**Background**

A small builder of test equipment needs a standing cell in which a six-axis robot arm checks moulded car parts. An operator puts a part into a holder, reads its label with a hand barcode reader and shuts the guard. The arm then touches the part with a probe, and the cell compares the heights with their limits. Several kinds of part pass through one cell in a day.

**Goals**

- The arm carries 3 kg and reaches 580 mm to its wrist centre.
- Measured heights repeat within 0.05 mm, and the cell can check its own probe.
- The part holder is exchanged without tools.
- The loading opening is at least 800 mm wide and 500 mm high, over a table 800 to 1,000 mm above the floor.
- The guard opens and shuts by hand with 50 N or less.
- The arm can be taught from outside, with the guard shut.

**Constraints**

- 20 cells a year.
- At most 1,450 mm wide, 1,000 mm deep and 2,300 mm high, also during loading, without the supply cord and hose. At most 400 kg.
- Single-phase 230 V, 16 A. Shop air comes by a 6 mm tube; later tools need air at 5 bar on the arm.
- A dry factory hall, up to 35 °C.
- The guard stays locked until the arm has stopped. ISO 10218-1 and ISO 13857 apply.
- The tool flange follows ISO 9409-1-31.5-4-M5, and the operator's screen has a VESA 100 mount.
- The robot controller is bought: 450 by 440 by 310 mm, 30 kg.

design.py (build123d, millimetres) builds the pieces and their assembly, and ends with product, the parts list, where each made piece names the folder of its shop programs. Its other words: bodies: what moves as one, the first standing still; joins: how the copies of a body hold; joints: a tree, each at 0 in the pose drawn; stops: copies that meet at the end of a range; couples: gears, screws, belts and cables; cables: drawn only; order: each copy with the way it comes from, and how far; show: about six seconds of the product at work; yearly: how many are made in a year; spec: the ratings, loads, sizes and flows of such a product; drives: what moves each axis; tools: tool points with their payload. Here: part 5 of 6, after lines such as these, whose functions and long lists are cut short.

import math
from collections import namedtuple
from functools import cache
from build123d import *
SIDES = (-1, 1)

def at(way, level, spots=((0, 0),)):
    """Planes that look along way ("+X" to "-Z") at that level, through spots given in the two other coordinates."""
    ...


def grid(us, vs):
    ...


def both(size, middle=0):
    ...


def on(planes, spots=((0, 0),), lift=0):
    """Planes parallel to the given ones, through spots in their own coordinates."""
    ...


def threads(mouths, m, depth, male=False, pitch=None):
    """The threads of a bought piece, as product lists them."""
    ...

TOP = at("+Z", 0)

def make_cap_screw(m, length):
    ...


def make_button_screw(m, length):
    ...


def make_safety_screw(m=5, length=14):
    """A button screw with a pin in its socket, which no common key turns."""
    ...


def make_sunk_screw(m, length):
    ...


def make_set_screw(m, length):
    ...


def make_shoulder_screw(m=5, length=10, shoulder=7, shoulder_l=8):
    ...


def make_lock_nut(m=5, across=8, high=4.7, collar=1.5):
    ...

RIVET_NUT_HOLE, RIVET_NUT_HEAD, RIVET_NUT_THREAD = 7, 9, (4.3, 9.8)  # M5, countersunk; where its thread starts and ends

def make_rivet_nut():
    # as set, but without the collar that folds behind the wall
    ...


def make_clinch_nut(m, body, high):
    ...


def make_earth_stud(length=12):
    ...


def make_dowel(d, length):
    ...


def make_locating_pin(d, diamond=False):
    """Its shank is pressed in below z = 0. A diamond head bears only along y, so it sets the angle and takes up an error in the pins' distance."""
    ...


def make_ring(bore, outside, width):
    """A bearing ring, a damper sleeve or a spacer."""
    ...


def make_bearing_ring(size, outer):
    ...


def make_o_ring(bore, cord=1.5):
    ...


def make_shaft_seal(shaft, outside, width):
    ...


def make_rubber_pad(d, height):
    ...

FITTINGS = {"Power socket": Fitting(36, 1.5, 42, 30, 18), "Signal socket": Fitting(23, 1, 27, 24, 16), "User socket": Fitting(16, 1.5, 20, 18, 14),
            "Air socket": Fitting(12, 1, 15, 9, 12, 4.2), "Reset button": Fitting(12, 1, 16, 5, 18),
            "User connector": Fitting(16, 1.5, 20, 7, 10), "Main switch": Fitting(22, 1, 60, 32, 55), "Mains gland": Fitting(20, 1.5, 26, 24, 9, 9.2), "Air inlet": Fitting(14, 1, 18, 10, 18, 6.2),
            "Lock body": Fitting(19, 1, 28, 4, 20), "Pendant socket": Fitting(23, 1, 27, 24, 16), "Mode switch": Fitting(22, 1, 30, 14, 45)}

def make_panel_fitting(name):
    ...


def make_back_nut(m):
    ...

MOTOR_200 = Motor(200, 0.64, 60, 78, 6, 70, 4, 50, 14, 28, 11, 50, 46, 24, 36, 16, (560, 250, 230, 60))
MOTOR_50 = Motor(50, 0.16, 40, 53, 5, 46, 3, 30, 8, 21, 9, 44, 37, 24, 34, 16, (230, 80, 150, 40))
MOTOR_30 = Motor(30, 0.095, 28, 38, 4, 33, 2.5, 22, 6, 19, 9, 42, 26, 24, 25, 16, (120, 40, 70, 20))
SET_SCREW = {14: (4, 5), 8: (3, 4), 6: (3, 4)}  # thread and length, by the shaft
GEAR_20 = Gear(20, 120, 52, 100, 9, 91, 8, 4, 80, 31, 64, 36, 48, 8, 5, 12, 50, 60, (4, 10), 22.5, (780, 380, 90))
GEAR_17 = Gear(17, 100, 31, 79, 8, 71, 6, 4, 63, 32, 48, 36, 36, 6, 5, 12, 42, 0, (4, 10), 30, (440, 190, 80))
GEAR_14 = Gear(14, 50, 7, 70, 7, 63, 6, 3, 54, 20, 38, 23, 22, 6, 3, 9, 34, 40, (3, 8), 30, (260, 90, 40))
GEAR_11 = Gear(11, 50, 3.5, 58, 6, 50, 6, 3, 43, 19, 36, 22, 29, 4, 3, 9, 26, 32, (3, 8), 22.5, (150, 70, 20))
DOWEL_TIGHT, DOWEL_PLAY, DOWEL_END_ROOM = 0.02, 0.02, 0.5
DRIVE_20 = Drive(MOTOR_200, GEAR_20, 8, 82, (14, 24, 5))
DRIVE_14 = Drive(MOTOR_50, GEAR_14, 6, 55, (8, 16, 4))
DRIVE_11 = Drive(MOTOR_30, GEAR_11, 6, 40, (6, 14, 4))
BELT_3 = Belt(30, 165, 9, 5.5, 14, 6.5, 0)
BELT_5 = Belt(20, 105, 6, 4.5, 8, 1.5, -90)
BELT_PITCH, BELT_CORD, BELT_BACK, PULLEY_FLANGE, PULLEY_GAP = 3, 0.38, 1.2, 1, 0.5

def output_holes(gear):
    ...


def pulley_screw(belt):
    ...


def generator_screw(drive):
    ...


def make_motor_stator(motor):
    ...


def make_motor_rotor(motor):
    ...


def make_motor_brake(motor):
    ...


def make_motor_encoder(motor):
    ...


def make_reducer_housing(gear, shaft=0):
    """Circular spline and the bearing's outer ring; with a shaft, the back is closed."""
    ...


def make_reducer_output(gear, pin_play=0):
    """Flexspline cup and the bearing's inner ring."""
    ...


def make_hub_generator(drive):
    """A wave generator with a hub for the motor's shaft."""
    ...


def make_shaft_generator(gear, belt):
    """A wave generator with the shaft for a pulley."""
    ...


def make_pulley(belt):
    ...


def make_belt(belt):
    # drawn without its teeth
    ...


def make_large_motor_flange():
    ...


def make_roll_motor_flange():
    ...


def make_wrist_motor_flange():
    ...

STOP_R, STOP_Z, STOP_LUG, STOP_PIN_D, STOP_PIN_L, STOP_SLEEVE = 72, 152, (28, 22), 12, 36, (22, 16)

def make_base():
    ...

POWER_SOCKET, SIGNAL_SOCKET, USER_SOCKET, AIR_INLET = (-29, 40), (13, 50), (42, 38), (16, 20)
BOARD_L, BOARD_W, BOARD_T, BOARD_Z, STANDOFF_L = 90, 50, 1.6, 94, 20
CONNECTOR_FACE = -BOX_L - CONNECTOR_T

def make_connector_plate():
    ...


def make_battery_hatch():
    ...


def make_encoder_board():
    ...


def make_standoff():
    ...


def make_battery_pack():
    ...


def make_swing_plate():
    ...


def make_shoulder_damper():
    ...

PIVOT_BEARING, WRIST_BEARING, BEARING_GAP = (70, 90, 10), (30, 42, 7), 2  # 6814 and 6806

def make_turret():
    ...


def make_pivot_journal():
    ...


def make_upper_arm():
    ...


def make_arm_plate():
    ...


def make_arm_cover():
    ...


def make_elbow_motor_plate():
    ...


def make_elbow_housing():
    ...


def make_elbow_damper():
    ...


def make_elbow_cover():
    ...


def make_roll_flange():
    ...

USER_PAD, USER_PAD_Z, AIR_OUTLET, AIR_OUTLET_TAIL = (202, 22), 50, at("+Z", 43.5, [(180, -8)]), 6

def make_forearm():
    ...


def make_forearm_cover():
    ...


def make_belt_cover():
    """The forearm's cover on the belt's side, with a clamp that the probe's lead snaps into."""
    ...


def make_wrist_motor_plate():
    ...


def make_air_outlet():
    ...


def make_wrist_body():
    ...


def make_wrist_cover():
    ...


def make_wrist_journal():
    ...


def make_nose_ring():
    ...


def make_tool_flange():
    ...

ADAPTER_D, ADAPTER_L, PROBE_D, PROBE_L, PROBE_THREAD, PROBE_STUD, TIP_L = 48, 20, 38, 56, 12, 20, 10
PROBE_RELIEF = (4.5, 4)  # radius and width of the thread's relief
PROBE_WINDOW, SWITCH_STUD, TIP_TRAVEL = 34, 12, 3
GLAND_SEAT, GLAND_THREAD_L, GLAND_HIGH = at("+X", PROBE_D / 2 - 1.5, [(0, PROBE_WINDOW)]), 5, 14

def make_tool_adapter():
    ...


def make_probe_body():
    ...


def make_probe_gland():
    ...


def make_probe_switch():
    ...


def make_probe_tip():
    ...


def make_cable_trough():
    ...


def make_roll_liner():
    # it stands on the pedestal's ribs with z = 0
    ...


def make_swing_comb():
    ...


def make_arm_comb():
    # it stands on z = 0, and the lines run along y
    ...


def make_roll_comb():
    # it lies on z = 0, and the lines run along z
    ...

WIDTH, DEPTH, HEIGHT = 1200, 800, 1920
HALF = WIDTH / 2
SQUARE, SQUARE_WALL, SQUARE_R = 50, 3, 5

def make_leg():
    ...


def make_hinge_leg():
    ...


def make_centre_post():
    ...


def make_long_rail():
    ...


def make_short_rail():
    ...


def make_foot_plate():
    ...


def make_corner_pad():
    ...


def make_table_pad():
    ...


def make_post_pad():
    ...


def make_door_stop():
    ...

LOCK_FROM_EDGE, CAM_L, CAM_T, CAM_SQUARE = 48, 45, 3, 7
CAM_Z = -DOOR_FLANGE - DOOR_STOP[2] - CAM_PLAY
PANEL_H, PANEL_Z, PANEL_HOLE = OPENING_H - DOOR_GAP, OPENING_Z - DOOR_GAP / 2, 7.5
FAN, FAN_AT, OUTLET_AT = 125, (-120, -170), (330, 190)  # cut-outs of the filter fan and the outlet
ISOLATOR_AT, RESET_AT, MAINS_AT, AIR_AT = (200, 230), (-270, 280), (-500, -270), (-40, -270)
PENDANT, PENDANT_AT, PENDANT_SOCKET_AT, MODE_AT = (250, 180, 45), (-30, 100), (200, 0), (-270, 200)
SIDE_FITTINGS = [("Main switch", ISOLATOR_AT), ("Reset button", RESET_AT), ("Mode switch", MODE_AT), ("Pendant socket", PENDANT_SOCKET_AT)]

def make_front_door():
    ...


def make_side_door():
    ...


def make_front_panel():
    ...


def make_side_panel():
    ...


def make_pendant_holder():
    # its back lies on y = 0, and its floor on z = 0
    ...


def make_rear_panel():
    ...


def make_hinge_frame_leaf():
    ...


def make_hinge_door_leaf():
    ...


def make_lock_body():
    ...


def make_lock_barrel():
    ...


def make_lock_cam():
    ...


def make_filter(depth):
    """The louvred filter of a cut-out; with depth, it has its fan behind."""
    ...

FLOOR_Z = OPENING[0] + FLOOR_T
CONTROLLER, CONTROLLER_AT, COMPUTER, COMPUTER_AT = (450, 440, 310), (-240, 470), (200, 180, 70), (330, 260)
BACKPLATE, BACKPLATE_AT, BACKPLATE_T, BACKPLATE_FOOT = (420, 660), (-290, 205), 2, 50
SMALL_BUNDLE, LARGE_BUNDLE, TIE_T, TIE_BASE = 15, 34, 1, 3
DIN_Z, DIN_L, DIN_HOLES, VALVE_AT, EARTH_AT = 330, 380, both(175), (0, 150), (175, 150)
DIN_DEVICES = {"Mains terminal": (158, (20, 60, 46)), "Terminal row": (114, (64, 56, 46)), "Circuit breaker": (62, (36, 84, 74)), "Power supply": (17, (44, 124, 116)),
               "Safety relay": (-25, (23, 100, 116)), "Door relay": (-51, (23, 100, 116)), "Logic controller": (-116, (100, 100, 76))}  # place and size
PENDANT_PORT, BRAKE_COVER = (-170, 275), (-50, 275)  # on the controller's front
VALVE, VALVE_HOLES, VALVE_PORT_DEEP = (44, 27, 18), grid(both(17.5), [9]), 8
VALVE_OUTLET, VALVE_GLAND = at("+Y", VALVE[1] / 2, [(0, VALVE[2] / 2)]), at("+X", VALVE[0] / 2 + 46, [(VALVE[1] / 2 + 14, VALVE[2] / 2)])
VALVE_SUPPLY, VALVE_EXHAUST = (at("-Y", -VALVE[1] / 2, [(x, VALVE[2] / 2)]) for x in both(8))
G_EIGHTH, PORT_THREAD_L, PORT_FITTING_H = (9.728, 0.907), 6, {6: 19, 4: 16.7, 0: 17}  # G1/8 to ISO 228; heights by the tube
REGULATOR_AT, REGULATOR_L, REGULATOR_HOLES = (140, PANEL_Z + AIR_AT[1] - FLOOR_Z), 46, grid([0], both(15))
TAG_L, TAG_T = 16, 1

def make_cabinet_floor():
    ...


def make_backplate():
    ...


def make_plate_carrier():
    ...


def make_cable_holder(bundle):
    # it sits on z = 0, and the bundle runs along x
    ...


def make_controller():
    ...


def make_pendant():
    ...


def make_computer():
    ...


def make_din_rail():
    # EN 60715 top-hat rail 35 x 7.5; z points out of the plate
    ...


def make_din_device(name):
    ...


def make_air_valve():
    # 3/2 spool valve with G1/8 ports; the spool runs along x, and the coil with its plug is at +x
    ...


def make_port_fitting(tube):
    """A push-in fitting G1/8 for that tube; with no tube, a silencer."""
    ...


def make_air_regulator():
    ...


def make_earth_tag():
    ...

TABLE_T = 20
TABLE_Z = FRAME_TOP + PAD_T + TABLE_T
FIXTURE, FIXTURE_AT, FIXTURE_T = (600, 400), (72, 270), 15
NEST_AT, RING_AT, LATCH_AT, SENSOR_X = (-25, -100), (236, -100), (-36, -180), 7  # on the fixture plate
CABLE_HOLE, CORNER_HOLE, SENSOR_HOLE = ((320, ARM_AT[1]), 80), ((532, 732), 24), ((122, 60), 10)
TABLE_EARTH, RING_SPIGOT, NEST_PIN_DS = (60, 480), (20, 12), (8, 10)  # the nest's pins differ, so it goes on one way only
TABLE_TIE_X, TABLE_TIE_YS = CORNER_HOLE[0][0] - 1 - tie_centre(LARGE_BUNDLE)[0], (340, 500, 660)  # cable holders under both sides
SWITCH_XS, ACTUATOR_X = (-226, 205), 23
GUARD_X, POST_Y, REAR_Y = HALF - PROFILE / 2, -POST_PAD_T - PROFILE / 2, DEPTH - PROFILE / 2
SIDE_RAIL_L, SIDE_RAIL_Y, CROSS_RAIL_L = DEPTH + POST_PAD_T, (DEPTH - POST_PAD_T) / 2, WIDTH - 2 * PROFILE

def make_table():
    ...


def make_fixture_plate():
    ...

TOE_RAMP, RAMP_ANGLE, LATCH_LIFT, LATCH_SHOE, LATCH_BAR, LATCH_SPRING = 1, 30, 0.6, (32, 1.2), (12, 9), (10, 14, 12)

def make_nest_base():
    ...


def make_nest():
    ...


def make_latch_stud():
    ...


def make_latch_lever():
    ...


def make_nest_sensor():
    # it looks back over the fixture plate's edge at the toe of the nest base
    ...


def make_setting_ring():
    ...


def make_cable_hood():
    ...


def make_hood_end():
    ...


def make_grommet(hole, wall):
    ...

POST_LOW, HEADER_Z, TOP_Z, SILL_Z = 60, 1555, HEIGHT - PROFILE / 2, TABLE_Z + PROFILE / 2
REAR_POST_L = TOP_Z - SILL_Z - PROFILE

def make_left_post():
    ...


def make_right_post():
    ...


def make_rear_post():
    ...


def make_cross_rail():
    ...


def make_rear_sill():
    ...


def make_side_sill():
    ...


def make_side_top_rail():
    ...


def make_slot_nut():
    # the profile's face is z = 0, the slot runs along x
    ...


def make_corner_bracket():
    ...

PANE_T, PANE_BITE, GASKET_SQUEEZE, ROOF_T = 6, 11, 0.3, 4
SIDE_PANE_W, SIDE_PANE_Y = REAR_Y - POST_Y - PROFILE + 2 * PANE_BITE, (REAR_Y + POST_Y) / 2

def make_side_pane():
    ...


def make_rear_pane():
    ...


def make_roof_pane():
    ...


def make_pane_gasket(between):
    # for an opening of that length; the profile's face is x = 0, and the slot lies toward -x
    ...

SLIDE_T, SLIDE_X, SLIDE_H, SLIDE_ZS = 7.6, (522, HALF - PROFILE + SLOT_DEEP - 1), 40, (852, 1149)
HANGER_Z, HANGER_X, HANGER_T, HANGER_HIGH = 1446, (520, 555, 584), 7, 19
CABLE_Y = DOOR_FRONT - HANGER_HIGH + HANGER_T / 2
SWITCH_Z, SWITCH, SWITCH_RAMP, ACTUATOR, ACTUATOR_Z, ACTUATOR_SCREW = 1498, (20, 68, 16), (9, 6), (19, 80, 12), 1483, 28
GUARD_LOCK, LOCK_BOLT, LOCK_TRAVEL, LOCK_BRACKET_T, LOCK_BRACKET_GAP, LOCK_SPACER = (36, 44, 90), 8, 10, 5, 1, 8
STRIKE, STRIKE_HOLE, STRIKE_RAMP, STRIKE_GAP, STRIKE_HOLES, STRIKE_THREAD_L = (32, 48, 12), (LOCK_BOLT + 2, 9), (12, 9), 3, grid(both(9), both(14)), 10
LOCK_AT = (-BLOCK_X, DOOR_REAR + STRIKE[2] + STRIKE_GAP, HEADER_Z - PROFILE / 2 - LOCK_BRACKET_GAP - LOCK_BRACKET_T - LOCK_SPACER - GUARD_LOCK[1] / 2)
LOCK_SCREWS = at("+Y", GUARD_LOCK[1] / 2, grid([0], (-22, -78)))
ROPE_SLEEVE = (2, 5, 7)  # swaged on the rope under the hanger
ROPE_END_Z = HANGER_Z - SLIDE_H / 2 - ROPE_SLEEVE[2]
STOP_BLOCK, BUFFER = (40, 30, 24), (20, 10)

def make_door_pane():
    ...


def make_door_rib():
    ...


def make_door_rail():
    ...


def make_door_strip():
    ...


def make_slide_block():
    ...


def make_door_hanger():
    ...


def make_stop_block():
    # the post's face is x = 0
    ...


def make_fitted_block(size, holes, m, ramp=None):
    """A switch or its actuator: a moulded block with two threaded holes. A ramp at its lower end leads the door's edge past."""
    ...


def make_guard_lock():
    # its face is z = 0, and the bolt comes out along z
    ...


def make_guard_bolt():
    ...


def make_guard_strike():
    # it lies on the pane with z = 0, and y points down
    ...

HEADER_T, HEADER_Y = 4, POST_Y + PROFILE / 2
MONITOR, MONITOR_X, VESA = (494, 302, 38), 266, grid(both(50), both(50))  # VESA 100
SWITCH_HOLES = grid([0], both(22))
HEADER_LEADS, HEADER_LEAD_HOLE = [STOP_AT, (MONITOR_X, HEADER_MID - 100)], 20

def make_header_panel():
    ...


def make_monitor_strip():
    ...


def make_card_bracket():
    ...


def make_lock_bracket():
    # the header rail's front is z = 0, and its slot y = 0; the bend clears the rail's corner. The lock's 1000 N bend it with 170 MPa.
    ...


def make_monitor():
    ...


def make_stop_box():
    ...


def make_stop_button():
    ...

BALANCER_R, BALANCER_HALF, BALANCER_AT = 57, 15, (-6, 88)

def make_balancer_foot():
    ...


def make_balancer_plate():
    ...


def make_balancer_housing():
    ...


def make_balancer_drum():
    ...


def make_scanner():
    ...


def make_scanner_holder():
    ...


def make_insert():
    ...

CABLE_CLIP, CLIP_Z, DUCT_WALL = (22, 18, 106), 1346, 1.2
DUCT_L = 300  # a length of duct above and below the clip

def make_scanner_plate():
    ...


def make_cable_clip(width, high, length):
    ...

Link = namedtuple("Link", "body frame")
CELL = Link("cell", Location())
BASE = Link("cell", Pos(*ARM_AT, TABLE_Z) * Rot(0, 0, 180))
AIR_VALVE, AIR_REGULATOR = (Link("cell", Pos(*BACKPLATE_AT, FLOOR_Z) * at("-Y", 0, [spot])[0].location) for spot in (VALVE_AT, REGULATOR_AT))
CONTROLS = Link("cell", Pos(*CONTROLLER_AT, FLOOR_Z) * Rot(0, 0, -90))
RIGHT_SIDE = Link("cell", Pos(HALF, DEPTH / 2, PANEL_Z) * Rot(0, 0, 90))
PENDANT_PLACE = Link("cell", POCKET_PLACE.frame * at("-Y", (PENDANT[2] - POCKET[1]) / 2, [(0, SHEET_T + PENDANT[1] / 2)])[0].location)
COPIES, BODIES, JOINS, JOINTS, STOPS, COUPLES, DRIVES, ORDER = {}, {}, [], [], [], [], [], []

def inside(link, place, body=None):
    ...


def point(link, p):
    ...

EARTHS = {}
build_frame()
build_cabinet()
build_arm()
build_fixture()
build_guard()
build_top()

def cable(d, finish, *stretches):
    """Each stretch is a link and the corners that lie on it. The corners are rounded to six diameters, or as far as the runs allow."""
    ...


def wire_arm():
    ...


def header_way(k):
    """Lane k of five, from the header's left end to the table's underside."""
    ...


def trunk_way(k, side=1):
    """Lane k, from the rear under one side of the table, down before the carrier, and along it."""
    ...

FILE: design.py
def wire_cabinet():
    black, grey, blue, green = "black rubber", "light grey rubber", "blue plastic", "green rubber"
    y, z = BACKPLATE_AT[1] - 28, FLOOR_Z + DIN_Z

    def terminal(piece, side, shift=0):
        x, (_, height, _) = DIN_DEVICES[piece]
        return (BACKPLATE_AT[0] + x + shift, y, z + side * height / 2)

    def leave(piece, side, shift, level):
        x, _, _ = start = terminal(piece, side, shift)
        return start, (x, y, z + side * level)

    def link(d, finish, side, level, a, shift_a, b, shift_b):
        cable(d, finish, (CELL, *leave(a, side, shift_a, level), *leave(b, side, shift_b, level)[::-1]))

    def branch(k, x, side=1):
        """Out of lane k of the trunk at that x, and down."""
        _, y_lane, z_lane = trunk_way(k, side)[-1]
        return (x, y_lane, z_lane, 21), (x, y_lane, 690)

    def drop(k, piece, shift, side=1):
        """Out of the trunk, into an upper terminal."""
        end = terminal(piece, 1, shift)
        return branch(k, end[0], side)[0], (*end[:2], z + 130), end

    def side_run(k, y_from, side=1):
        """Up into lane k under the table's side, and on down to the carrier."""
        (x, _, level), *on_to, _ = trunk_way(k, side)
        return (x, y_from, level, 21), *on_to

    def socket(unit, k, level, out=50):
        """From a level above, into socket k on the back of the controller or the computer."""
        size, case = (CONTROLLER, CONTROLS) if unit == "Controller" else (COMPUTER, inside(CELL, Pos(*COMPUTER_AT, FLOOR_Z)))
        before, end = (point(case, (size[0] * (k - 2) / 6, size[1] / 2 + 12 + way, 0.75 * size[2])) for way in (out, 0))
        return (*before[:2], level), before, end

    yellow, edge = "yellow rubber", 40  # what leaves a lower terminal goes round the plate's right edge, and lies on the floor if it has far to go; what leaves an upper one goes into the trunk
    gland, switch = (-MAINS_AT[0], PANEL_Z + MAINS_AT[1]), (HALF - FITTINGS["Main switch"].tail, DEPTH / 2 + ISOLATOR_AT[0], PANEL_Z + ISOLATOR_AT[1])
    cable(9, black, (CELL, (gland[0] - 60, DEPTH + 150, 4.5), (gland[0], DEPTH + 75, 4.5), (gland[0], DEPTH + 75, gland[1]), (gland[0], DEPTH - 80, gland[1]),
                     *((*spot, FLOOR_Z + 4.5) for spot in ((gland[0] - 40, DEPTH - 180), (edge + 50, DEPTH / 2), (edge + 50, y))), (edge + 50, y, z - 150), *leave("Mains terminal", -1, 3, 150)[::-1]))
    link(4.5, yellow, -1, 60, "Mains terminal", -6, "Terminal row", 8)
    for k, piece, dz in ((8, "Mains terminal", -5), (15, "Circuit breaker", 5)):
        tail, rise = (*switch[:2], switch[2] + dz), switch[0] - 45 + 2 * dz
        cable(7, black, (CELL, tail, (rise, *tail[1:]), (rise, switch[1], 780), *side_run(k, switch[1] - 40), *drop(k, piece, 0)))
    link(7, black, -1, 85, "Circuit breaker", -8, "Terminal row", -12)
    link(5, black, -1, 100, "Power supply", 8, "Terminal row", -4)
    link(4, blue, 1, 85, "Power supply", -9, "Safety relay", 8)
    link(4, blue, 1, 95, "Power supply", -3, "Door relay", 9)
    link(4, blue, 1, 105, "Power supply", 3, "Logic controller", 44)
    link(4, grey, -1, 75, "Door relay", -6, "Logic controller", 34)
    link(4, grey, -1, 85, "Safety relay", -6, "Logic controller", 26)
    cable(8, black, (CELL, *leave("Terminal row", -1, 18, 125), (edge + 12, y, z - 125), *socket("Controller", 4, z - 125, 100)[1:]))
    fan = (HALF - 60, DEPTH / 2 + FAN_AT[0], PANEL_Z + FAN_AT[1])
    cable(5, black, (CELL, *leave("Terminal row", -1, -22, 165), (edge + 25, y, z - 165), *((*spot, FLOOR_Z + 2.5) for spot in ((edge + 25, y - 50), (490, y - 50), (490, fan[1]))), (490, *fan[1:]), fan))
    earth = point(EARTHS["plate"], (0, TAG_L, 2))
    cable(3.5, yellow, (CELL, *leave("Terminal row", -1, 27, 110), (earth[0], earth[1], z - 110), earth))
    for k, d, finish, piece, shift, x, unit, plug in ((1, 5, grey, "Safety relay", -8, 10, "Controller", 2.05), (6, 5, grey, "Door relay", -9, 20, "Controller", 1.95), (10, 5, green, "Logic controller", -40, 30, "Controller", 3),
                                                      (11, 4, blue, "Power supply", 14, 330, "Computer", 2), (13, 5, green, "Logic controller", -28, 265, "Computer", 0)):
        cable(d, finish, (CELL, *drop(k, piece, shift)[::-1], *branch(k, x), *socket(unit, plug, 450)))
    button, key, inlet = (point(RIGHT_SIDE, (u, FITTINGS[name].tail, v)) for name, (u, v) in SIDE_FITTINGS[1:])
    cable(4, grey, (CELL, button, (button[0] - 40, *button[1:]), (500, button[1], 690), *branch(9, 500)[::-1], *drop(9, "Safety relay", 3)))
    cable(4, grey, (CELL, key, (490, *key[1:]), *branch(5, 490)[::-1], *branch(5, 40), *socket("Controller", 2, 450, 65)))
    # The pendant's cable, 5 m long, simplified; inside, an extension lies on the floor behind the controller.
    (u, v), plug = PENDANT_SOCKET_AT, FITTINGS["Pendant socket"].head_high
    cable(8, black, (PENDANT_PLACE, (PENDANT[0] / 2, -30, PENDANT[2] / 2), (PENDANT[0] / 2 + 40, -30, PENDANT[2] / 2)),
          (RIGHT_SIDE, (u - 65, -40, -280), (u, -plug - 35, -280), (u, -plug - 35, v), (u, -plug, v)))
    near, far = (point(CONTROLS, (PENDANT_PORT[0], -CONTROLLER[1] / 2 - out, PENDANT_PORT[1])) for out in (14, 65))
    rear, lying = DEPTH - SQUARE - 9, FLOOR_Z + 4
    cable(8, black, (CELL, inlet, (535, *inlet[1:]), (535, inlet[1], lying), (535, rear, lying), (far[0], rear, lying), (*far[:2], lying), far, near))

    def port(mouth, out):
        return point(AIR_VALVE, on(mouth, lift=out)[0].origin)

    coil = port(VALVE_GLAND, 0)
    cable(4, grey, (CELL, *leave("Safety relay", -1, 6, 135), (coil[0] + 30, y, z - 135), (coil[0] + 30, *coil[1:]), coil))
    inlet, supply = (-AIR_AT[0], DEPTH - FITTINGS["Air inlet"].tail, PANEL_Z + AIR_AT[1]), port(VALVE_SUPPLY, 4)
    after, before = (point(AIR_REGULATOR, (s * (REGULATOR_L / 2 - 8), 0, VALVE[2] / 2)) for s in SIDES)
    cable(6, blue, (CELL, (inlet[0], inlet[1] + 10, inlet[2]), inlet, (inlet[0], *before[1:]), before))
    cable(6, blue, (CELL, after, (supply[0], *after[1:]), supply))

    for n, (name, k, x) in enumerate((("side door", 5, None), ("rear panel", 7, None), ("front door", 5, -70), ("frame", 7, -25), ("table", 12, TABLE_EARTH[0] - 10), ("front panel", 16, 506), ("side panel", 14, None))):
        tag, start = EARTHS[name], [(0, TAG_L, TAG_T / 2)]
        in_tray = name not in ("frame", "table")
        start += [(0, TAG_L + 30, 8), (60, TAG_L + 40, 40)] if in_tray else [(0, TAG_L + 25, 12)]  # at a door, the way out of the tray is the slack
        x0, y0, _ = point(tag, start[-1])
        side = 1 if x or x0 > 0 else -1
        run = [*[(x, y0, 690)] * (not in_tray), *branch(k, x)[::-1]] if x else side_run(k, TABLE_TIE_YS[-1] + 35, side)
        cable(3.5, yellow, (tag, *start), (CELL, *run, *drop(k, "Terminal row", 7 * n - 21, side)))

    def from_arm(piece, spot, x, level=740):
        """Out of the base, on to that x, and down through the table."""
        start = point(BASE, (CONNECTOR_FACE - FITTINGS[piece].head_high, *spot))
        y_hole = (start[1] + CABLE_HOLE[0][1]) / 2
        return start, (start[0] + 30, *start[1:]), (x, y_hole, start[2] + 10), (x, y_hole, level)

    cable(16, "orange rubber", (CELL, *from_arm("Power socket", POWER_SOCKET, 335), *socket("Controller", 0, 740, 70)))
    cable(10, grey, (CELL, *from_arm("Signal socket", SIGNAL_SOCKET, 330, 715), *socket("Controller", 1, 715)))
    cable(6, grey, (CELL, *from_arm("User socket", USER_SOCKET, 320, 690), *branch(17, 320)[::-1], *drop(17, "Logic controller", -14)))
    outlet = port(VALVE_OUTLET, 4)
    cable(4, blue, (CELL, *from_arm("Air socket", AIR_INLET, 305), (edge, outlet[1], 600), (edge, outlet[1], outlet[2] + 45), (*outlet[:2], outlet[2] + 45), outlet))

    def from_header(k, x, rise):
        """From so much above or below the header's run, into lane k at that x, and on to the first holder under the table."""
        (_, y_lane, z_lane, bend), *way = header_way(k)
        _, _, level = first = trunk_way(k)[0]
        return (x, y_lane, z_lane + rise), (x, y_lane, z_lane, bend), *way[:-1], (*way[-1][:2], level, bend), first

    for k, (x, level), d, end in ((0, HEADER_LEADS[0], 5, (*trunk_way(0)[1:3], *drop(0, "Safety relay", -2))),
                                  (1, HEADER_LEADS[1], 5.5, (side_run(1, 440)[0], (500, 425, 760), *socket("Computer", 4, 450)))):
        cable(d, grey, (CELL, (x, HEADER_Y, level), (x, 25, level), *from_header(k, x + 40, 40), *end))
    for k, x in enumerate(SWITCH_XS, 2):
        start = (x + SWITCH[0] / 2, HEADER_Y - 6, SWITCH_Z - 26)
        cable(4, grey, (CELL, start, (x + 35, *start[1:]), *from_header(k, x + 65, start[2] - HEADER_Z), *trunk_way(k)[1:3], *drop(k, "Door relay", 4.5 * k - 13.5)))
    x, rear, level = LOCK_AT[0], LOCK_AT[1] + GUARD_LOCK[2], LOCK_AT[2]
    cable(5, grey, (CELL, (x, rear, level), (x, rear + 22, level), (x + 42, rear + 22, level), *from_header(4, x + 42, level - HEADER_Z), *trunk_way(4)[1:3], *drop(4, "Door relay", 4.5)))
    (x, y_hole), sensor = SENSOR_HOLE[0], (FIXTURE_AT[0] + SENSOR_X + 25, TABLE_Z + FIXTURE_T - 4)
    cable(3, black, (CELL, (sensor[0], y_hole + 4, sensor[1] + 3), (x, y_hole, sensor[1] + 3), (x, y_hole, 690), *branch(18, x)[::-1], *drop(18, "Logic controller", 10)))


wire_arm()
wire_cabinet()
for s, side in zip(SIDES, ("left", "right")):  # the balancers' wire ropes
    x, drum = s * GUARD_X, HEIGHT + BALANCER_AT[1]
    cable(2, "stainless steel", (Link(f"{side} drum", CELL.frame), (x, BALANCER_AT[0] - 6, drum)), (CELL, (x, CABLE_Y, drum), (x, CABLE_Y, HEIGHT)), (Link("door", CELL.frame), (x, CABLE_Y, HANGER_Z + SLIDE_H / 2), (x, CABLE_Y, ROPE_END_Z)))


def placed(piece, shape):
    return [place * shape for place in COPIES[piece]]


if __name__ == "__main__":
    assembly = Compound(children=[
        *placed("Foot plate", make_foot_plate()),  # Foot plate
        *placed("Leg", make_leg()),  # Leg

        *placed("Hinge leg", make_hinge_leg()),  # Hinge leg
        *placed("Long rail", make_long_rail()),  # Long rail
        *placed("Short rail", make_short_rail()),  # Short rail
        *placed("Centre post", make_centre_post()),  # Centre post
        *placed("Plate carrier", make_plate_carrier()),  # Plate carrier
        *placed("Corner pad", make_corner_pad()),  # Corner pad
        *placed("Table pad", make_table_pad()),  # Table pad
        *placed("Post pad", make_post_pad()),  # Post pad
        *placed("Door stop", make_door_stop()),  # Door stop
        *placed("Rivet nut", make_rivet_nut()),  # Rivet nut
        *placed("Earth tag", make_earth_tag()),  # Earth tag
        *placed("Button screw M5x12", make_button_screw(5, 12)),  # Button screw M5x12
        *placed("Cabinet floor", make_cabinet_floor()),  # Cabinet floor
        *placed("Button screw M5x14", make_button_screw(5, 14)),  # Button screw M5x14
        *placed("Front door", make_front_door()),  # Front door
        *placed("Earth stud", make_earth_stud()),  # Earth stud
        *placed("Lock nut M5", make_lock_nut()),  # Lock nut M5
        *placed("Hinge frame leaf", make_hinge_frame_leaf()),  # Hinge frame leaf
        *placed("Hinge door leaf", make_hinge_door_leaf()),  # Hinge door leaf
        *placed("Sunk screw M5x14", make_sunk_screw(5, 14)),  # Sunk screw M5x14
        *placed("Lock body", make_lock_body()),  # Lock body
        *placed("Lock barrel", make_lock_barrel()),  # Lock barrel
        *placed("Back nut M19", make_back_nut(19)),  # Back nut M19
        *placed("Sunk screw M5x16", make_sunk_screw(5, 16)),  # Sunk screw M5x16
        *placed("Lock cam", make_lock_cam()),  # Lock cam
        *placed("Button screw M5x10", make_button_screw(5, 10)),  # Button screw M5x10
        *placed("Side door", make_side_door()),  # Side door
        *placed("Backplate", make_backplate()),  # Backplate
        *placed("Clinch nut M4", make_clinch_nut(4, 7.9, 2)),  # Clinch nut M4
        *placed("Clinch nut M3", make_clinch_nut(3, 6.3, 1.5)),  # Clinch nut M3
        *placed("DIN rail", make_din_rail()),  # DIN rail
        *placed("Button screw M4x6", make_button_screw(4, 6)),  # Button screw M4x6
        *placed("Mains terminal", make_din_device("Mains terminal")),  # Mains terminal
        *placed("Circuit breaker", make_din_device("Circuit breaker")),  # Circuit breaker
        *placed("Power supply", make_din_device("Power supply")),  # Power supply
        *placed("Safety relay", make_din_device("Safety relay")),  # Safety relay
        *placed("Door relay", make_din_device("Door relay")),  # Door relay
        *placed("Logic controller", make_din_device("Logic controller")),  # Logic controller
        *placed("Terminal row", make_din_device("Terminal row")),  # Terminal row
        *placed("Air valve", make_air_valve()),  # Air valve
        *placed("Supply fitting", make_port_fitting(6)),  # Supply fitting
        *placed("Outlet fitting", make_port_fitting(4)),  # Outlet fitting
        *placed("Silencer", make_port_fitting(0)),  # Silencer
        *placed("Cap screw M3x22", make_cap_screw(3, 22)),  # Cap screw M3x22
        *placed("Air regulator", make_air_regulator()),  # Air regulator
        *placed("Button screw M3x8", make_button_screw(3, 8)),  # Button screw M3x8
        *placed("Controller", make_controller()),  # Controller
        *placed("Computer", make_computer()),  # Computer
        *placed("Pendant", make_pendant()),  # Pendant
        *placed("Pendant holder", make_pendant_holder()),  # Pendant holder
        *placed("Pendant socket", make_panel_fitting("Pendant socket")),  # Pendant socket
        *placed("Mode switch", make_panel_fitting("Mode switch")),  # Mode switch
        *placed("Front panel", make_front_panel()),  # Front panel
        *placed("Shoulder screw", make_shoulder_screw()),  # Shoulder screw
        *placed("Side panel", make_side_panel()),  # Side panel
        *placed("Filter fan", make_filter(60)),  # Filter fan
        *placed("Main switch", make_panel_fitting("Main switch")),  # Main switch
        *placed("Back nut M22", make_back_nut(22)),  # Back nut M22
        *placed("Reset button", make_panel_fitting("Reset button")),  # Reset button
        *placed("Back nut M12", make_back_nut(12)),  # Back nut M12
        *placed("Rear panel", make_rear_panel()),  # Rear panel
        *placed("Outlet filter", make_filter(16)),  # Outlet filter
        *placed("Mains gland", make_panel_fitting("Mains gland")),  # Mains gland
        *placed("Back nut M20", make_back_nut(20)),  # Back nut M20
        *placed("Air inlet", make_panel_fitting("Air inlet")),  # Air inlet
        *placed("Back nut M14", make_back_nut(14)),  # Back nut M14
        *placed("Table", make_table()),  # Table
        *placed("Sunk screw M8x30", make_sunk_screw(8, 30)),  # Sunk screw M8x30
        *placed("Large grommet", make_grommet(CABLE_HOLE[1], TABLE_T)),  # Large grommet
        *placed("Small grommet", make_grommet(CORNER_HOLE[1], TABLE_T)),  # Small grommet
        *placed("Sensor grommet", make_grommet(SENSOR_HOLE[1], TABLE_T)),  # Sensor grommet
        *placed("Dowel 6x20", make_dowel(6, 20)),  # Dowel 6x20
        *placed("Locating pin", make_locating_pin(8)),  # Locating pin
        *placed("Diamond pin 8", make_locating_pin(8, diamond=True)),  # Diamond pin 8
        *placed("Base", make_base()),  # Base
        *placed("Cap screw M10x35", make_cap_screw(10, 35)),  # Cap screw M10x35
        *placed("Cable trough", make_cable_trough()),  # Cable trough
        *placed("Sunk screw M4x10", make_sunk_screw(4, 10)),  # Sunk screw M4x10
        *placed("Damper sleeve", make_ring(STOP_PIN_D - 0.4, *STOP_SLEEVE)),  # Damper sleeve
        *placed("Large motor flange", make_large_motor_flange()),  # Large motor flange
        *placed("Shaft seal 14", make_shaft_seal(*DRIVE_20.seal)),  # Shaft seal 14
        *placed("Motor 200 W stator", make_motor_stator(MOTOR_200)),  # Motor 200 W stator
        *placed("Motor 200 W rotor", make_motor_rotor(MOTOR_200)),  # Motor 200 W rotor
        *placed("Motor 200 W brake", make_motor_brake(MOTOR_200)),  # Motor 200 W brake
        *placed("Motor 200 W encoder", make_motor_encoder(MOTOR_200)),  # Motor 200 W encoder
        *placed("Cap screw M4x12", make_cap_screw(4, 12)),  # Cap screw M4x12
        *placed("O-ring 60", make_o_ring(GEAR_20.o_ring)),  # O-ring 60
        *placed("Reducer 20 housing", make_reducer_housing(GEAR_20)),  # Reducer 20 housing
        *placed("Reducer 20 output", make_reducer_output(GEAR_20)),  # Reducer 20 output
        *placed("Reducer 20 wave generator", make_hub_generator(DRIVE_20)),  # Reducer 20 wave generator
        *placed("Set screw M4x5", make_set_screw(4, 5)),  # Set screw M4x5
        *placed("Dowel 4x10", make_dowel(4, 10)),  # Dowel 4x10
        *placed("Cap screw M4x25", make_cap_screw(4, 25)),  # Cap screw M4x25
        *placed("Connector plate", make_connector_plate()),  # Connector plate
        *placed("Power socket", make_panel_fitting("Power socket")),  # Power socket
        *placed("Back nut M36", make_back_nut(36)),  # Back nut M36
        *placed("Back nut M23", make_back_nut(23)),  # Back nut M23
        *placed("Signal socket", make_panel_fitting("Signal socket")),  # Signal socket
        *placed("User socket", make_panel_fitting("User socket")),  # User socket
        *placed("Back nut M16", make_back_nut(16)),  # Back nut M16
        *placed("Air socket", make_panel_fitting("Air socket")),  # Air socket
        *placed("Button screw M3x10", make_button_screw(3, 10)),  # Button screw M3x10
        *placed("Encoder battery", make_battery_pack()),  # Encoder battery
        *placed("Battery hatch", make_battery_hatch()),  # Battery hatch
        *placed("Standoff", make_standoff()),  # Standoff
        *placed("Encoder board", make_encoder_board()),  # Encoder board
        *placed("Button screw M4x10", make_button_screw(4, 10)),  # Button screw M4x10
        *placed("Swing plate", make_swing_plate()),  # Swing plate
        *placed("Stop pin", make_dowel(STOP_PIN_D - 0.02, STOP_PIN_L)),  # Stop pin
        *placed("Dowel 6x14", make_dowel(6, 14)),  # Dowel 6x14
        *placed("Shoulder damper", make_shoulder_damper()),  # Shoulder damper
        *placed("Swing comb", make_swing_comb()),  # Swing comb
        *placed("Cap screw M5x22", make_cap_screw(5, 22)),  # Cap screw M5x22
        *placed("Turret", make_turret()),  # Turret
        *placed("Button screw M6x20", make_button_screw(6, 20)),  # Button screw M6x20
        *placed("Pivot journal", make_pivot_journal()),  # Pivot journal
        *placed("Sunk screw M3x12", make_sunk_screw(3, 12)),  # Sunk screw M3x12
        *placed("Bearing 70 inner ring", make_bearing_ring(PIVOT_BEARING, False)),  # Bearing 70 inner ring
        *placed("Bearing 70 outer ring", make_bearing_ring(PIVOT_BEARING, True)),  # Bearing 70 outer ring
        *placed("Upper arm", make_upper_arm()),  # Upper arm
        *placed("Cap screw M5x16", make_cap_screw(5, 16)),  # Cap screw M5x16
        *placed("Elbow damper", make_elbow_damper()),  # Elbow damper
        *placed("Roll comb", make_roll_comb()),  # Roll comb
        *placed("Roll liner", make_roll_liner()),  # Roll liner
        *placed("Sunk screw M3x10", make_sunk_screw(3, 10)),  # Sunk screw M3x10
        *placed("Elbow reducer housing", make_reducer_housing(GEAR_17, BELT_3.shaft)),  # Elbow reducer housing
        *placed("Elbow reducer output", make_reducer_output(GEAR_17, DOWEL_PLAY)),  # Elbow reducer output
        *placed("Elbow reducer wave generator", make_shaft_generator(GEAR_17, BELT_3)),  # Elbow reducer wave generator
        *placed("Cap screw M4x14", make_cap_screw(4, 14)),  # Cap screw M4x14
        *placed("Elbow housing", make_elbow_housing()),  # Elbow housing
        *placed("Arm plate", make_arm_plate()),  # Arm plate
        *placed("Arm comb", make_arm_comb()),  # Arm comb
        *placed("Cap screw M5x25", make_cap_screw(5, 25)),  # Cap screw M5x25
        *placed("Elbow motor plate", make_elbow_motor_plate()),  # Elbow motor plate
        *placed("Cap screw M4x10", make_cap_screw(4, 10)),  # Cap screw M4x10
        *placed("Pulley 30", make_pulley(BELT_3)),  # Pulley 30
        *placed("Belt 420", make_belt(BELT_3)),  # Belt 420
        *placed("Roll motor flange", make_roll_motor_flange()),  # Roll motor flange
        *placed("Shaft seal 8", make_shaft_seal(*DRIVE_14.seal)),  # Shaft seal 8
        *placed("Motor 50 W stator", make_motor_stator(MOTOR_50)),  # Motor 50 W stator
        *placed("Motor 50 W rotor", make_motor_rotor(MOTOR_50)),  # Motor 50 W rotor
        *placed("Motor 50 W brake", make_motor_brake(MOTOR_50)),  # Motor 50 W brake
        *placed("Motor 50 W encoder", make_motor_encoder(MOTOR_50)),  # Motor 50 W encoder
        *placed("Cap screw M3x10", make_cap_screw(3, 10)),  # Cap screw M3x10
        *placed("O-ring 40", make_o_ring(GEAR_14.o_ring)),  # O-ring 40
        *placed("Reducer 14 housing", make_reducer_housing(GEAR_14)),  # Reducer 14 housing
        *placed("Reducer 14 output", make_reducer_output(GEAR_14)),  # Reducer 14 output
        *placed("Reducer 14 wave generator", make_hub_generator(DRIVE_14)),  # Reducer 14 wave generator
        *placed("Set screw M3x4", make_set_screw(3, 4)),  # Set screw M3x4
        *placed("Dowel 3x8", make_dowel(3, 8)),  # Dowel 3x8
        *placed("Cap screw M3x20", make_cap_screw(3, 20)),  # Cap screw M3x20
        *placed("Roll flange", make_roll_flange()),  # Roll flange
        *placed("Cap screw M3x14", make_cap_screw(3, 14)),  # Cap screw M3x14
        *placed("Forearm", make_forearm()),  # Forearm
        *placed("User connector", make_panel_fitting("User connector")),  # User connector
        *placed("Air outlet", make_air_outlet()),  # Air outlet
        *placed("Wrist body", make_wrist_body()),  # Wrist body
        *placed("Wrist cover", make_wrist_cover()),  # Wrist cover
        *placed("Wrist reducer housing", make_reducer_housing(GEAR_14, BELT_5.shaft)),  # Wrist reducer housing
        *placed("Wrist reducer output", make_reducer_output(GEAR_14, DOWEL_PLAY)),  # Wrist reducer output
        *placed("Wrist reducer wave generator", make_shaft_generator(GEAR_14, BELT_5)),  # Wrist reducer wave generator
        *placed("Cap screw M3x12", make_cap_screw(3, 12)),  # Cap screw M3x12
        *placed("Wrist journal", make_wrist_journal()),  # Wrist journal
        *placed("Bearing 30 inner ring", make_bearing_ring(WRIST_BEARING, False)),  # Bearing 30 inner ring
        *placed("Bearing 30 outer ring", make_bearing_ring(WRIST_BEARING, True)),  # Bearing 30 outer ring
        *placed("Wrist motor plate", make_wrist_motor_plate()),  # Wrist motor plate
        *placed("Cap screw M3x8", make_cap_screw(3, 8)),  # Cap screw M3x8
        *placed("Pulley 20", make_pulley(BELT_5)),  # Pulley 20
        *placed("Belt 270", make_belt(BELT_5)),  # Belt 270
        *placed("Wrist motor flange", make_wrist_motor_flange()),  # Wrist motor flange
        *placed("Shaft seal 6", make_shaft_seal(*DRIVE_11.seal)),  # Shaft seal 6
        *placed("Motor 30 W stator", make_motor_stator(MOTOR_30)),  # Motor 30 W stator
        *placed("Motor 30 W rotor", make_motor_rotor(MOTOR_30)),  # Motor 30 W rotor
        *placed("Motor 30 W brake", make_motor_brake(MOTOR_30)),  # Motor 30 W brake
        *placed("Motor 30 W encoder", make_motor_encoder(MOTOR_30)),  # Motor 30 W encoder
        *placed("Cap screw M2.5x8", make_cap_screw(2.5, 8)),  # Cap screw M2.5x8
        *placed("O-ring 32", make_o_ring(GEAR_11.o_ring)),  # O-ring 32
        *placed("Reducer 11 housing", make_reducer_housing(GEAR_11)),  # Reducer 11 housing
        *placed("Reducer 11 output", make_reducer_output(GEAR_11)),  # Reducer 11 output
        *placed("Reducer 11 wave generator", make_hub_generator(DRIVE_11)),  # Reducer 11 wave generator
        *placed("Nose ring", make_nose_ring()),  # Nose ring
        *placed("Cap screw M3x25", make_cap_screw(3, 25)),  # Cap screw M3x25
        *placed("Tool flange", make_tool_flange()),  # Tool flange
        *placed("Dowel 5x10", make_dowel(5, 10)),  # Dowel 5x10
        *placed("Tool adapter", make_tool_adapter()),  # Tool adapter
        *placed("Probe body", make_probe_body()),  # Probe body
        *placed("Probe gland", make_probe_gland()),  # Probe gland
        *placed("Probe switch", make_probe_switch()),  # Probe switch
        *placed("Probe tip", make_probe_tip()),  # Probe tip
        *placed("Arm cover", make_arm_cover()),  # Arm cover
        *placed("Forearm cover", make_forearm_cover()),  # Forearm cover
        *placed("Belt cover", make_belt_cover()),  # Belt cover
        *placed("Elbow cover", make_elbow_cover()),  # Elbow cover
        *placed("Fixture plate", make_fixture_plate()),  # Fixture plate
        *placed("Diamond pin 10", make_locating_pin(NEST_PIN_DS[1], diamond=True)),  # Diamond pin 10
        *placed("Nest base", make_nest_base()),  # Nest base
        *placed("Nest", make_nest()),  # Nest
        *placed("Sunk screw M6x20", make_sunk_screw(6, 20)),  # Sunk screw M6x20
        *placed("Latch stud", make_latch_stud()),  # Latch stud
        *placed("Latch spring", make_ring(*LATCH_SPRING)),  # Latch spring
        *placed("Latch lever", make_latch_lever()),  # Latch lever
        *placed("Setting ring", make_setting_ring()),  # Setting ring
        *placed("Nest sensor", make_nest_sensor()),  # Nest sensor
        *placed("Cap screw M3x16", make_cap_screw(3, 16)),  # Cap screw M3x16
        *placed("Cable hood", make_cable_hood()),  # Cable hood
        *placed("Hood end", make_hood_end()),  # Hood end
        *placed("Side sill", make_side_sill()),  # Side sill
        *placed("Rear post", make_rear_post()),  # Rear post
        *placed("Cap screw M8x35", make_cap_screw(8, 35)),  # Cap screw M8x35
        *placed("Slot nut", make_slot_nut()),  # Slot nut
        *placed("Rear sill", make_rear_sill()),  # Rear sill
        *placed("Left post", make_left_post()),  # Left post
        *placed("Right post", make_right_post()),  # Right post
        *placed("Cap screw M8x30", make_cap_screw(8, 30)),  # Cap screw M8x30
        *placed("Side pane", make_side_pane()),  # Side pane
        *placed("Upright gasket", make_pane_gasket(REAR_POST_L)),  # Upright gasket
        *placed("Side gasket", make_pane_gasket(SIDE_PANE_W - 2 * PANE_BITE)),  # Side gasket
        *placed("Rear pane", make_rear_pane()),  # Rear pane
        *placed("Rear gasket", make_pane_gasket(CROSS_RAIL_L)),  # Rear gasket
        *placed("Side top rail", make_side_top_rail()),  # Side top rail
        *placed("Cross rail", make_cross_rail()),  # Cross rail
        *placed("Corner bracket", make_corner_bracket()),  # Corner bracket
        *placed("Cap screw M5x14", make_cap_screw(5, 14)),  # Cap screw M5x14
        *placed("Monitor strip", make_monitor_strip()),  # Monitor strip
        *placed("Card bracket", make_card_bracket()),  # Card bracket
        *placed("Header panel", make_header_panel()),  # Header panel
        *placed("Header grommet", make_grommet(HEADER_LEAD_HOLE, HEADER_T)),  # Header grommet
        *placed("Monitor", make_monitor()),  # Monitor
        *placed("Button screw M4x12", make_button_screw(4, 12)),  # Button screw M4x12
        *placed("Stop box", make_stop_box()),  # Stop box
        *placed("Stop button", make_stop_button()),  # Stop button
        *placed("Door switch", make_fitted_block(SWITCH, SWITCH_HOLES, 4, SWITCH_RAMP)),  # Door switch
        *placed("Top buffer", make_rubber_pad(10, 10)),  # Top buffer
        *placed("Stop block", make_stop_block()),  # Stop block
        *placed("Cap screw M5x40", make_cap_screw(5, 40)),  # Cap screw M5x40
        *placed("Bottom buffer", make_rubber_pad(*BUFFER)),  # Bottom buffer
        *placed("Scanner holder", make_scanner_holder()),  # Scanner holder
        *placed("Insert M5", make_insert()),  # Insert M5
        *placed("Scanner plate", make_scanner_plate()),  # Scanner plate
        *placed("Button screw M5x20", make_button_screw(5, 20)),  # Button screw M5x20
        *placed("Scanner", make_scanner()),  # Scanner
        *placed("Cable clip", make_cable_clip(*CABLE_CLIP)),  # Cable clip
        *placed("Cable duct", make_cable_clip(*CABLE_CLIP[:2], DUCT_L)),  # Cable duct
        *placed("Cable holder", make_cable_holder(SMALL_BUNDLE)),  # Cable holder
        *placed("Trunk holder", make_cable_holder(LARGE_BUNDLE)),  # Trunk holder
        *placed("Door pane", make_door_pane()),  # Door pane
        *placed("Door rib", make_door_rib()),  # Door rib
        *placed("Switch actuator", make_fitted_block(ACTUATOR, grid([0], both(ACTUATOR_SCREW)), 5)),  # Switch actuator
        *placed("Button screw M5x16", make_button_screw(5, 16)),  # Button screw M5x16
        *placed("Slide block", make_slide_block()),  # Slide block
        *placed("Cap screw M5x20", make_cap_screw(5, 20)),  # Cap screw M5x20
        *placed("Door rail", make_door_rail()),  # Door rail
        *placed("Door strip", make_door_strip()),  # Door strip
        *placed("Door hanger", make_door_hanger()),  # Door hanger
        *placed("Button screw M5x40", make_button_screw(5, 40)),  # Button screw M5x40
        *placed("Rope sleeve", make_ring(*ROPE_SLEEVE)),  # Rope sleeve
        *placed("Lock bracket", make_lock_bracket()),  # Lock bracket
        *placed("Guard lock", make_guard_lock()),  # Guard lock
        *placed("Guard bolt", make_guard_bolt()),  # Guard bolt
        *placed("Guard strike", make_guard_strike()),  # Guard strike
        *placed("Safety screw", make_safety_screw()),  # Safety screw
        *placed("Lock spacer", make_ring(5.3, 12, LOCK_SPACER)),  # Lock spacer
        *placed("Balancer foot", make_balancer_foot()),  # Balancer foot
        *placed("Cap screw M8x16", make_cap_screw(8, 16)),  # Cap screw M8x16
        *placed("Balancer plate", make_balancer_plate()),  # Balancer plate
        *placed("Balancer housing", make_balancer_housing()),  # Balancer housing
        *placed("Balancer drum", make_balancer_drum()),  # Balancer drum
        *placed("Roof pane", make_roof_pane()),  # Roof pane
    ])

WHITE, BLUE, GREY, BLACK = "#e9e9e7 paint", "#2b69b3 paint", "#d8d6d3 paint", "#2c2c2c plastic"
CAST, BAR, SECTION, SHEET, STEEL = "aluminium A356", "aluminium 6061-T6", "aluminium 6063-T6", "aluminium 5052-H32", "mild steel S235"
MADE = [
    (STEEL, GREY, ["Leg", "Hinge leg", "Centre post", "Long rail", "Short rail", "Foot plate", "Corner pad", "Table pad", "Post pad", "Door stop", "Plate carrier"]),
    ("steel DC01", BLUE, ["Front door", "Side door", "Front panel", "Side panel", "Rear panel", "Pendant holder", "Cable hood", "Hood end"]),
    ("galvanised steel DX51D", "zinc steel", ["Cabinet floor", "Backplate"]),
    (STEEL, "zinc steel", ["Elbow motor plate", "Wrist motor plate"]),
    (STEEL, GREY, ["Lock bracket"]),
    (BAR, "#d3d0cd anodised aluminium", ["Table", "Fixture plate", "Door hanger", "Stop block", "Balancer foot", "Door strip", "Tool adapter"]),
    (BAR, "#3c3c3c anodised aluminium", ["Nest base"]),
    (SECTION, "#cbcbcb anodised aluminium", ["Left post", "Right post", "Rear post", "Cross rail", "Rear sill", "Side sill", "Side top rail", "Door rail"]),
    (SHEET, "#f5f5f5 paint", ["Header panel", "Balancer plate"]),
    (SHEET, "#cdc6c3 paint", ["Card bracket"]),
    (SHEET, "#8a8a8a paint", ["Monitor strip"]),
    (SHEET, "#55555a paint", ["Connector plate", "Battery hatch"]),
    ("PC", "clear", ["Side pane", "Rear pane", "Roof pane", "Door pane", "Door rib", "Scanner plate"]),
    ("HDPE", "#9a9a98 plastic", ["Slide block"]),  # UHMW polyethylene
    ("acetal (POM)", "#3a3a3a plastic", ["Nest"]),
    ("PA12", "#3a9a3c paint", ["Scanner holder"]),
    ("stainless steel 303", "polished stainless steel", ["Setting ring", "Tool flange"]),
    (CAST, WHITE, ["Base", "Turret", "Upper arm", "Arm plate", "Arm cover", "Elbow housing", "Forearm", "Wrist body"]),
    (BAR, WHITE, ["Swing plate", "Roll flange", "Nose ring"]),
    (BAR, "aluminium", ["Large motor flange", "Roll motor flange", "Wrist motor flange", "Pivot journal", "Wrist journal"]),
    ("PA12", WHITE, ["Elbow cover", "Forearm cover", "Belt cover", "Wrist cover"]),
    ("PA12", "white plastic", ["Cable trough", "Swing comb", "Arm comb", "Roll comb", "Roll liner"]),
    (BAR, "#cdb98a anodised aluminium", ["Probe body"]),
    ("FR4", "green", ["Encoder board"]),
]
PIECES = {name: {"folder": name.lower().replace(" ", "_"), "material": material, "finish": finish} for material, finish, names in MADE for name in names}
PIECES["Probe body"]["threads"] = threads(at("+Z", -PROBE_RELIEF[1]), PROBE_THREAD, PROBE_STUD - PROBE_RELIEF[1], male=True)
PIECES["Tool adapter"]["threads"] = threads(at("+Z", ADAPTER_L), PROBE_THREAD, ADAPTER_L + 4)


def bought(name, what, material, finish, grams, **more):
    PIECES[name] = {"bought": what, "material": material, "finish": finish, "grams": grams, **more}


STANDARDS = {"Cap screw": "ISO4762", "Button screw": "ISO7380", "Sunk screw": "ISO10642", "Set screw": "ISO4026", "Dowel": "ISO2338", "Lock nut": "ISO7040"}
for name in COPIES:
    kind, _, size = name.rpartition(" ")
    if kind in STANDARDS:
        PIECES[name] = {"bought": f"{STANDARDS[kind]} {size}", "finish": "zinc steel"}
for motor in (MOTOR_200, MOTOR_50, MOTOR_30):
    for part, finish, grams in zip(("stator", "rotor", "brake", "encoder"), ("black paint", "bright steel", "zinc steel", "dark red plastic"), motor.grams):
        bought(f"Motor {motor.watts} W {part}", f"AC servo motor {motor.watts} W 200 V, {motor.torque} N m, 6000 rpm, with 24 V spring brake and 17 bit absolute encoder", "steel", finish, grams)
for label, gear, kind in (("Reducer 20", GEAR_20, "set-screw motor hub"), ("Reducer 14", GEAR_14, "set-screw motor hub"), ("Reducer 11", GEAR_11, "set-screw motor hub"), ("Elbow reducer", GEAR_17, "input shaft"), ("Wrist reducer", GEAR_14, "input shaft")):
    what = f"strain wave reducer, unit {gear.size} with crossed roller bearing, dowel hole and {kind}, {gear.ratio} to 1, {gear.torque} N m"
    bought(f"{label} housing", what, "alloy steel", "grey steel", gear.grams[0])
    bought(f"{label} output", what, "bearing steel", "bright steel", gear.grams[1], threads=threads(at("+Z", gear.length, output_holes(gear)), gear.out_m, gear.out_t - 1))
    bought(f"{label} wave generator", what, "alloy steel", "bright steel", gear.grams[2])
for drive in (DRIVE_20, DRIVE_14, DRIVE_11):
    PIECES[f"Reducer {drive.gear.size} wave generator"]["threads"] = threads(generator_screw(drive), *SET_SCREW[drive.motor.shaft])
    bought(f"Shaft seal {drive.seal[0]}", "rotary shaft seal {} x {} x {}, nbr".format(*drive.seal), "rubber NBR", "black rubber", 2)
    PIECES[f"O-ring {drive.gear.o_ring}"] = {"bought": f"ORING {drive.gear.o_ring}x1.5"}
for belt, grams in ((BELT_3, 22), (BELT_5, 9)):
    length = 2 * belt.centres + belt.teeth * BELT_PITCH
    bought(f"Pulley {belt.teeth}", f"timing pulley HTD 3M, {belt.teeth} teeth, {belt.width} mm belt, bore {belt.shaft} with a flat, hub tapped for a set screw", BAR, "aluminium", grams, threads=threads(pulley_screw(belt), *SET_SCREW[belt.shaft]))
    bought(f"Belt {length}", f"timing belt HTD 3M, {belt.width} wide, endless, {length} long", "rubber", "black rubber", round(length / 55), flexible=True)
for size, code, grams in ((PIVOT_BEARING, 6814, 70), (WRIST_BEARING, 6806, 13)):
    for ring in ("inner", "outer"):
        bought(f"Bearing {size[0]} {ring} ring", "thin section ball bearing {} 2RS C3, {} x {} x {}".format(code, *size), "bearing steel", "bright steel", grams)
bought("Damper sleeve", "polyurethane bush 11.6 x 22 x 16, 90 Shore A", "rubber, polyurethane", "black rubber", 5)
bought("Power socket", "circular connector M36, 31 crimp poles, 500 V 8 A", "brass", "nickel", 130)
bought("Signal socket", "circular connector M23, 17 poles, screened, 60 V 2 A", "brass", "nickel", 60)
bought("User socket", "circular connector M16, 12 poles, 60 V 2 A", "brass", "nickel", 25)
bought("User connector", "circular connector M16, 10 poles, 49 V 0.5 A", "brass", "nickel", 18)
bought("Air socket", "push-in bulkhead fitting for 4 mm tube", "brass", "nickel", 14)
bought("Air outlet", "self-closing push-in union M8, 4 mm tube at both ends", "brass", "nickel", 6, threads=threads(TOP, 8, AIR_OUTLET_TAIL, male=True))
bought("Reset button", "push button 12 mm with guard collar, 24 V 3 A", "PA6", "blue plastic", 6)
bought("Encoder battery", "lithium battery pack 3.6 V 5.2 Ah, not rechargeable, with fuse, plug and adhesive pad", "PVC", "blue plastic", 42)
bought("Standoff", f"hexagon standoff M3 x {STANDOFF_L}, tapped through", "brass", "nickel", 3, threads=threads(at("+Z", STANDOFF_L), 3, STANDOFF_L))
PROBE = "precision plunger switch M8, 24 V 0.2 W, 20 N, 3 mm overtravel, with coiled PUR lead"
bought("Probe gland", "cable gland M8 for 2 to 3 mm, with bend protection", "brass", "nickel", 5, threads=threads(TOP, 8, GLAND_THREAD_L, male=True))
bought("Probe switch", PROBE, "stainless steel 303", "stainless steel", 7, threads=threads(TOP, 8, SWITCH_STUD, male=True))
bought("Probe tip", PROBE, "stainless steel 303", "stainless steel", 2)
for name in ("Hinge frame leaf", "Hinge door leaf"):
    bought(name, "die-cast hinge 43 x 52, 180 degrees", "zinc", "#d0d0d0 paint", 38)
bought("Lock body", "quarter-turn cabinet lock, hole 19 with two flats, square key", "zinc", "chrome", 40)
bought("Lock barrel", "quarter-turn cabinet lock, hole 19 with two flats, square key", "zinc", "#555555 paint", 15, threads=threads(at("-Z", CAM_Z - CAM_T + 0.3), 5, 11.7))
bought("Lock cam", "cam 45 for a quarter-turn lock", "steel", "zinc steel", 22)
bought("Filter fan", "filter fan 230 V 19 W, 55 m3/h, clip-in, cut-out 125", "ABS V0", "light grey plastic", 800)
bought("Outlet filter", "outlet filter, clip-in, cut-out 125", "ABS V0", "light grey plastic", 200)
bought("Main switch", "lockable main isolator switch 230 V 20 A, 2 poles, hole 22.3 with key notch", "PA6 V0", "red plastic", 130)
bought("Mains gland", "cable gland M20", "PA6", "grey plastic", 12)
bought("Air inlet", "push-in bulkhead fitting for 6 mm tube", "brass", "nickel", 20)
bought("Controller", "compact robot controller 230 V 1000 W, six servo drives, brake outputs, two-channel stop and guard inputs, safety-rated axis, zone and speed limits, input for a mode switch", "steel", "#46484c paint", 30000)
bought("Pendant socket", "circular connector M23, 17 poles, screened, 60 V 2 A", "brass", "nickel", 60)
bought("Mode switch", "key switch 24 V 3 A, two positions, two channels, hole 22.3 with key notch", "PA6 V0", "black plastic", 70)
bought("Pendant", "teach pendant 24 V 10 W, with emergency stop and three-position enabling switch", "PC-ABS V0", "dark grey plastic", 950)
bought("Computer", "fanless industrial computer 24 V 40 W", BAR, "#46484c paint", 2200)
bought("DIN rail", "top-hat rail 35 x 7.5, 380 long", "galvanised steel DX51D", "zinc steel", 130)
bought("Circuit breaker", "circuit breaker 230 V 16 A, 2 poles, rail clip", "PA6 V0", "white plastic", 230)
bought("Power supply", "power supply 230 V to 24 V 5 A, 120 W, rail clip", BAR, "aluminium", 600)
bought("Safety relay", "safety relay 24 V, two channels, monitored reset, three contacts 6 A, rail clip", "PA6 V0", "yellow plastic", 190)
bought("Door relay", "safety relay 24 V for a locked guard, two channels, delayed release, three contacts 6 A, rail clip", "PA6 V0", "yellow plastic", 190)
bought("Mains terminal", "covered feed terminals L, N and PE, 230 V 32 A, rail clip", "PA6 V0", "grey plastic", 45)
bought("Logic controller", "logic controller 24 V 10 W, 14 inputs, 10 outputs, Ethernet, rail clip", "PC-ABS V0", "dark grey plastic", 420)
bought("Terminal row", "row of terminal blocks 4 mm2 with earth bar and a 2 A fuse block, rail clip", "PA6 V0", "grey plastic", 110)
bought("Air valve", "pneumatic solenoid valve 3/2, G1/8, 24 V DC 3 W, closed at rest", BAR, "aluminium", 106,
       threads=threads(VALVE_OUTLET + VALVE_SUPPLY + VALVE_EXHAUST, G_EIGHTH[0], VALVE_PORT_DEEP, pitch=G_EIGHTH[1]))
for name, what in (("Supply fitting", "push-in fitting G1/8, 6 mm tube"), ("Outlet fitting", "push-in fitting G1/8, 4 mm tube"), ("Silencer", "sintered silencer G1/8")):
    bought(name, what, "brass", "nickel", 13, threads=threads(TOP, G_EIGHTH[0], PORT_THREAD_L, male=True, pitch=G_EIGHTH[1]))
bought("Air regulator", "in-line air regulator 1 to 8 bar, push-in for 6 mm tube, locking knob", "PBT-GF30", "grey plastic", 35)
bought("Earth tag", "crimp ring terminal M5, 2.5 mm2, serrated", "copper", "tin", 1)
bought("Rivet nut", "blind rivet nut M5, countersunk head, sheet 1.5-3.5, steel", "steel", "zinc steel", 1.7,
       threads=threads(at("+Z", -RIVET_NUT_THREAD[0]), 5, RIVET_NUT_THREAD[1] - RIVET_NUT_THREAD[0]))
for name, what in (("Clinch nut M3", "CLINCH M3"), ("Clinch nut M4", "CLINCH M4"), ("Earth stud", "STUD M5x12")):
    PIECES[name] = {"bought": what, "finish": "zinc steel"}
bought("Stop pin", "hardened and ground dowel pin 12 h8 x 36, steel", "hardened steel, 60 HRC", "ground steel", 32)
for name, what, grams in (("Locating pin", "round locating pin 8", 6), ("Diamond pin 8", "diamond locating pin 8", 5), ("Diamond pin 10", "diamond locating pin 10", 8)):
    bought(name, f"{what}, hardened and ground, head g6, press-in shank s6", "hardened steel, 60 HRC", "ground steel", grams)
bought("Shoulder screw", "low-head shoulder screw M5 x 10, shoulder 7 x 8", "steel", "zinc steel", 6, threads=threads(TOP, 5, 10, male=True))
bought("Lock spacer", "spacer sleeve 5.3 x 12 x 8", "steel", "zinc steel", 6)
bought("Rope sleeve", "swaged stop sleeve for 2 mm wire rope", "copper", "tin", 1)
bought("Sensor grommet", "cable grommet for hole 10", "rubber EPDM", "grey rubber", 1)
bought("Header grommet", "cable grommet for hole 20", "rubber EPDM", "grey rubber", 1)
bought("Large grommet", "cable grommet for hole 80", "rubber EPDM", "black rubber", 16)
bought("Small grommet", "cable grommet for hole 24", "rubber EPDM", "grey rubber", 4)
CLAMP = "spring-loaded quarter-turn clamp with M8 stud and detent, 140 N, grips 5.5 to 7 mm"
bought("Latch stud", CLAMP, "steel", "chrome", 40, threads=threads(TOP, 8, 12, male=True))
bought("Latch spring", CLAMP, "spring steel", "steel", 5)
bought("Latch lever", CLAMP, "steel", "#c0282d paint", 80)
bought("Nest sensor", "diffuse light sensor 24 V 0.5 W, PNP, range 30 mm", "ABS", BLACK, 15)

bought("Slot nut", "T-slot nut for profile, slot 8, M5, with ball", "steel", "zinc steel", 9, threads=threads(at("+Z", -2), 5, 8.5))
bought("Corner bracket", "die-cast corner bracket 40 x 40, slot 8", "aluminium A380", "aluminium", 32)
for name, grams in (("Upright", 34), ("Side", 28), ("Rear", 40)):
    bought(f"{name} gasket", f"pane clamping gasket for slot 8, 6 mm pane, {name.lower()} length", "TPE", "light grey rubber", grams)
bought("Monitor", "touch monitor 22 inch 24 V 25 W, VESA 100", "ABS V0", "#2b2b2b plastic", 3600, threads=threads(at("-Z", 0, VESA), 4, 10))
bought("Stop box", "emergency stop station 24 V 3 A, two opening contacts, latching", "PC V0", "#f0cc28 plastic", 150)
bought("Stop button", "emergency stop station 24 V 3 A, two opening contacts, latching", "PC V0", "#f0cc28 plastic", 30)
bought("Door switch", "coded non-contact safety switch 24 V 1 W, two channels", "PBT-GF30", BLACK, 60, threads=threads(at("-Z", 0, SWITCH_HOLES), 4, SWITCH[2]))
bought("Switch actuator", "coded actuator for a safety switch", "PBT-GF30", "#d2c8c0 plastic", 30, threads=threads(at("-Z", 0, grid([0], both(ACTUATOR_SCREW))), 5, ACTUATOR[2]))
LOCK = "bolt guard lock 24 V 8 W, locked by its spring, 1000 N, two monitoring channels, reads its coded strike"
bought("Guard lock", LOCK, "zinc", "#77787a paint", 420, threads=threads(LOCK_SCREWS, 5, 10))
bought("Guard bolt", LOCK, "stainless steel 303", "stainless steel", 20)
bought("Guard strike", "coded strike for a bolt guard lock, with blind hole and ramp", "stainless steel 303", "stainless steel", 115, threads=threads(at("-Z", 0, STRIKE_HOLES), 5, STRIKE_THREAD_L))
bought("Safety screw", "tamper-proof button head screw M5 x 14, pin in socket", "stainless steel 304", "stainless steel", 3, threads=threads(TOP, 5, 14, male=True))
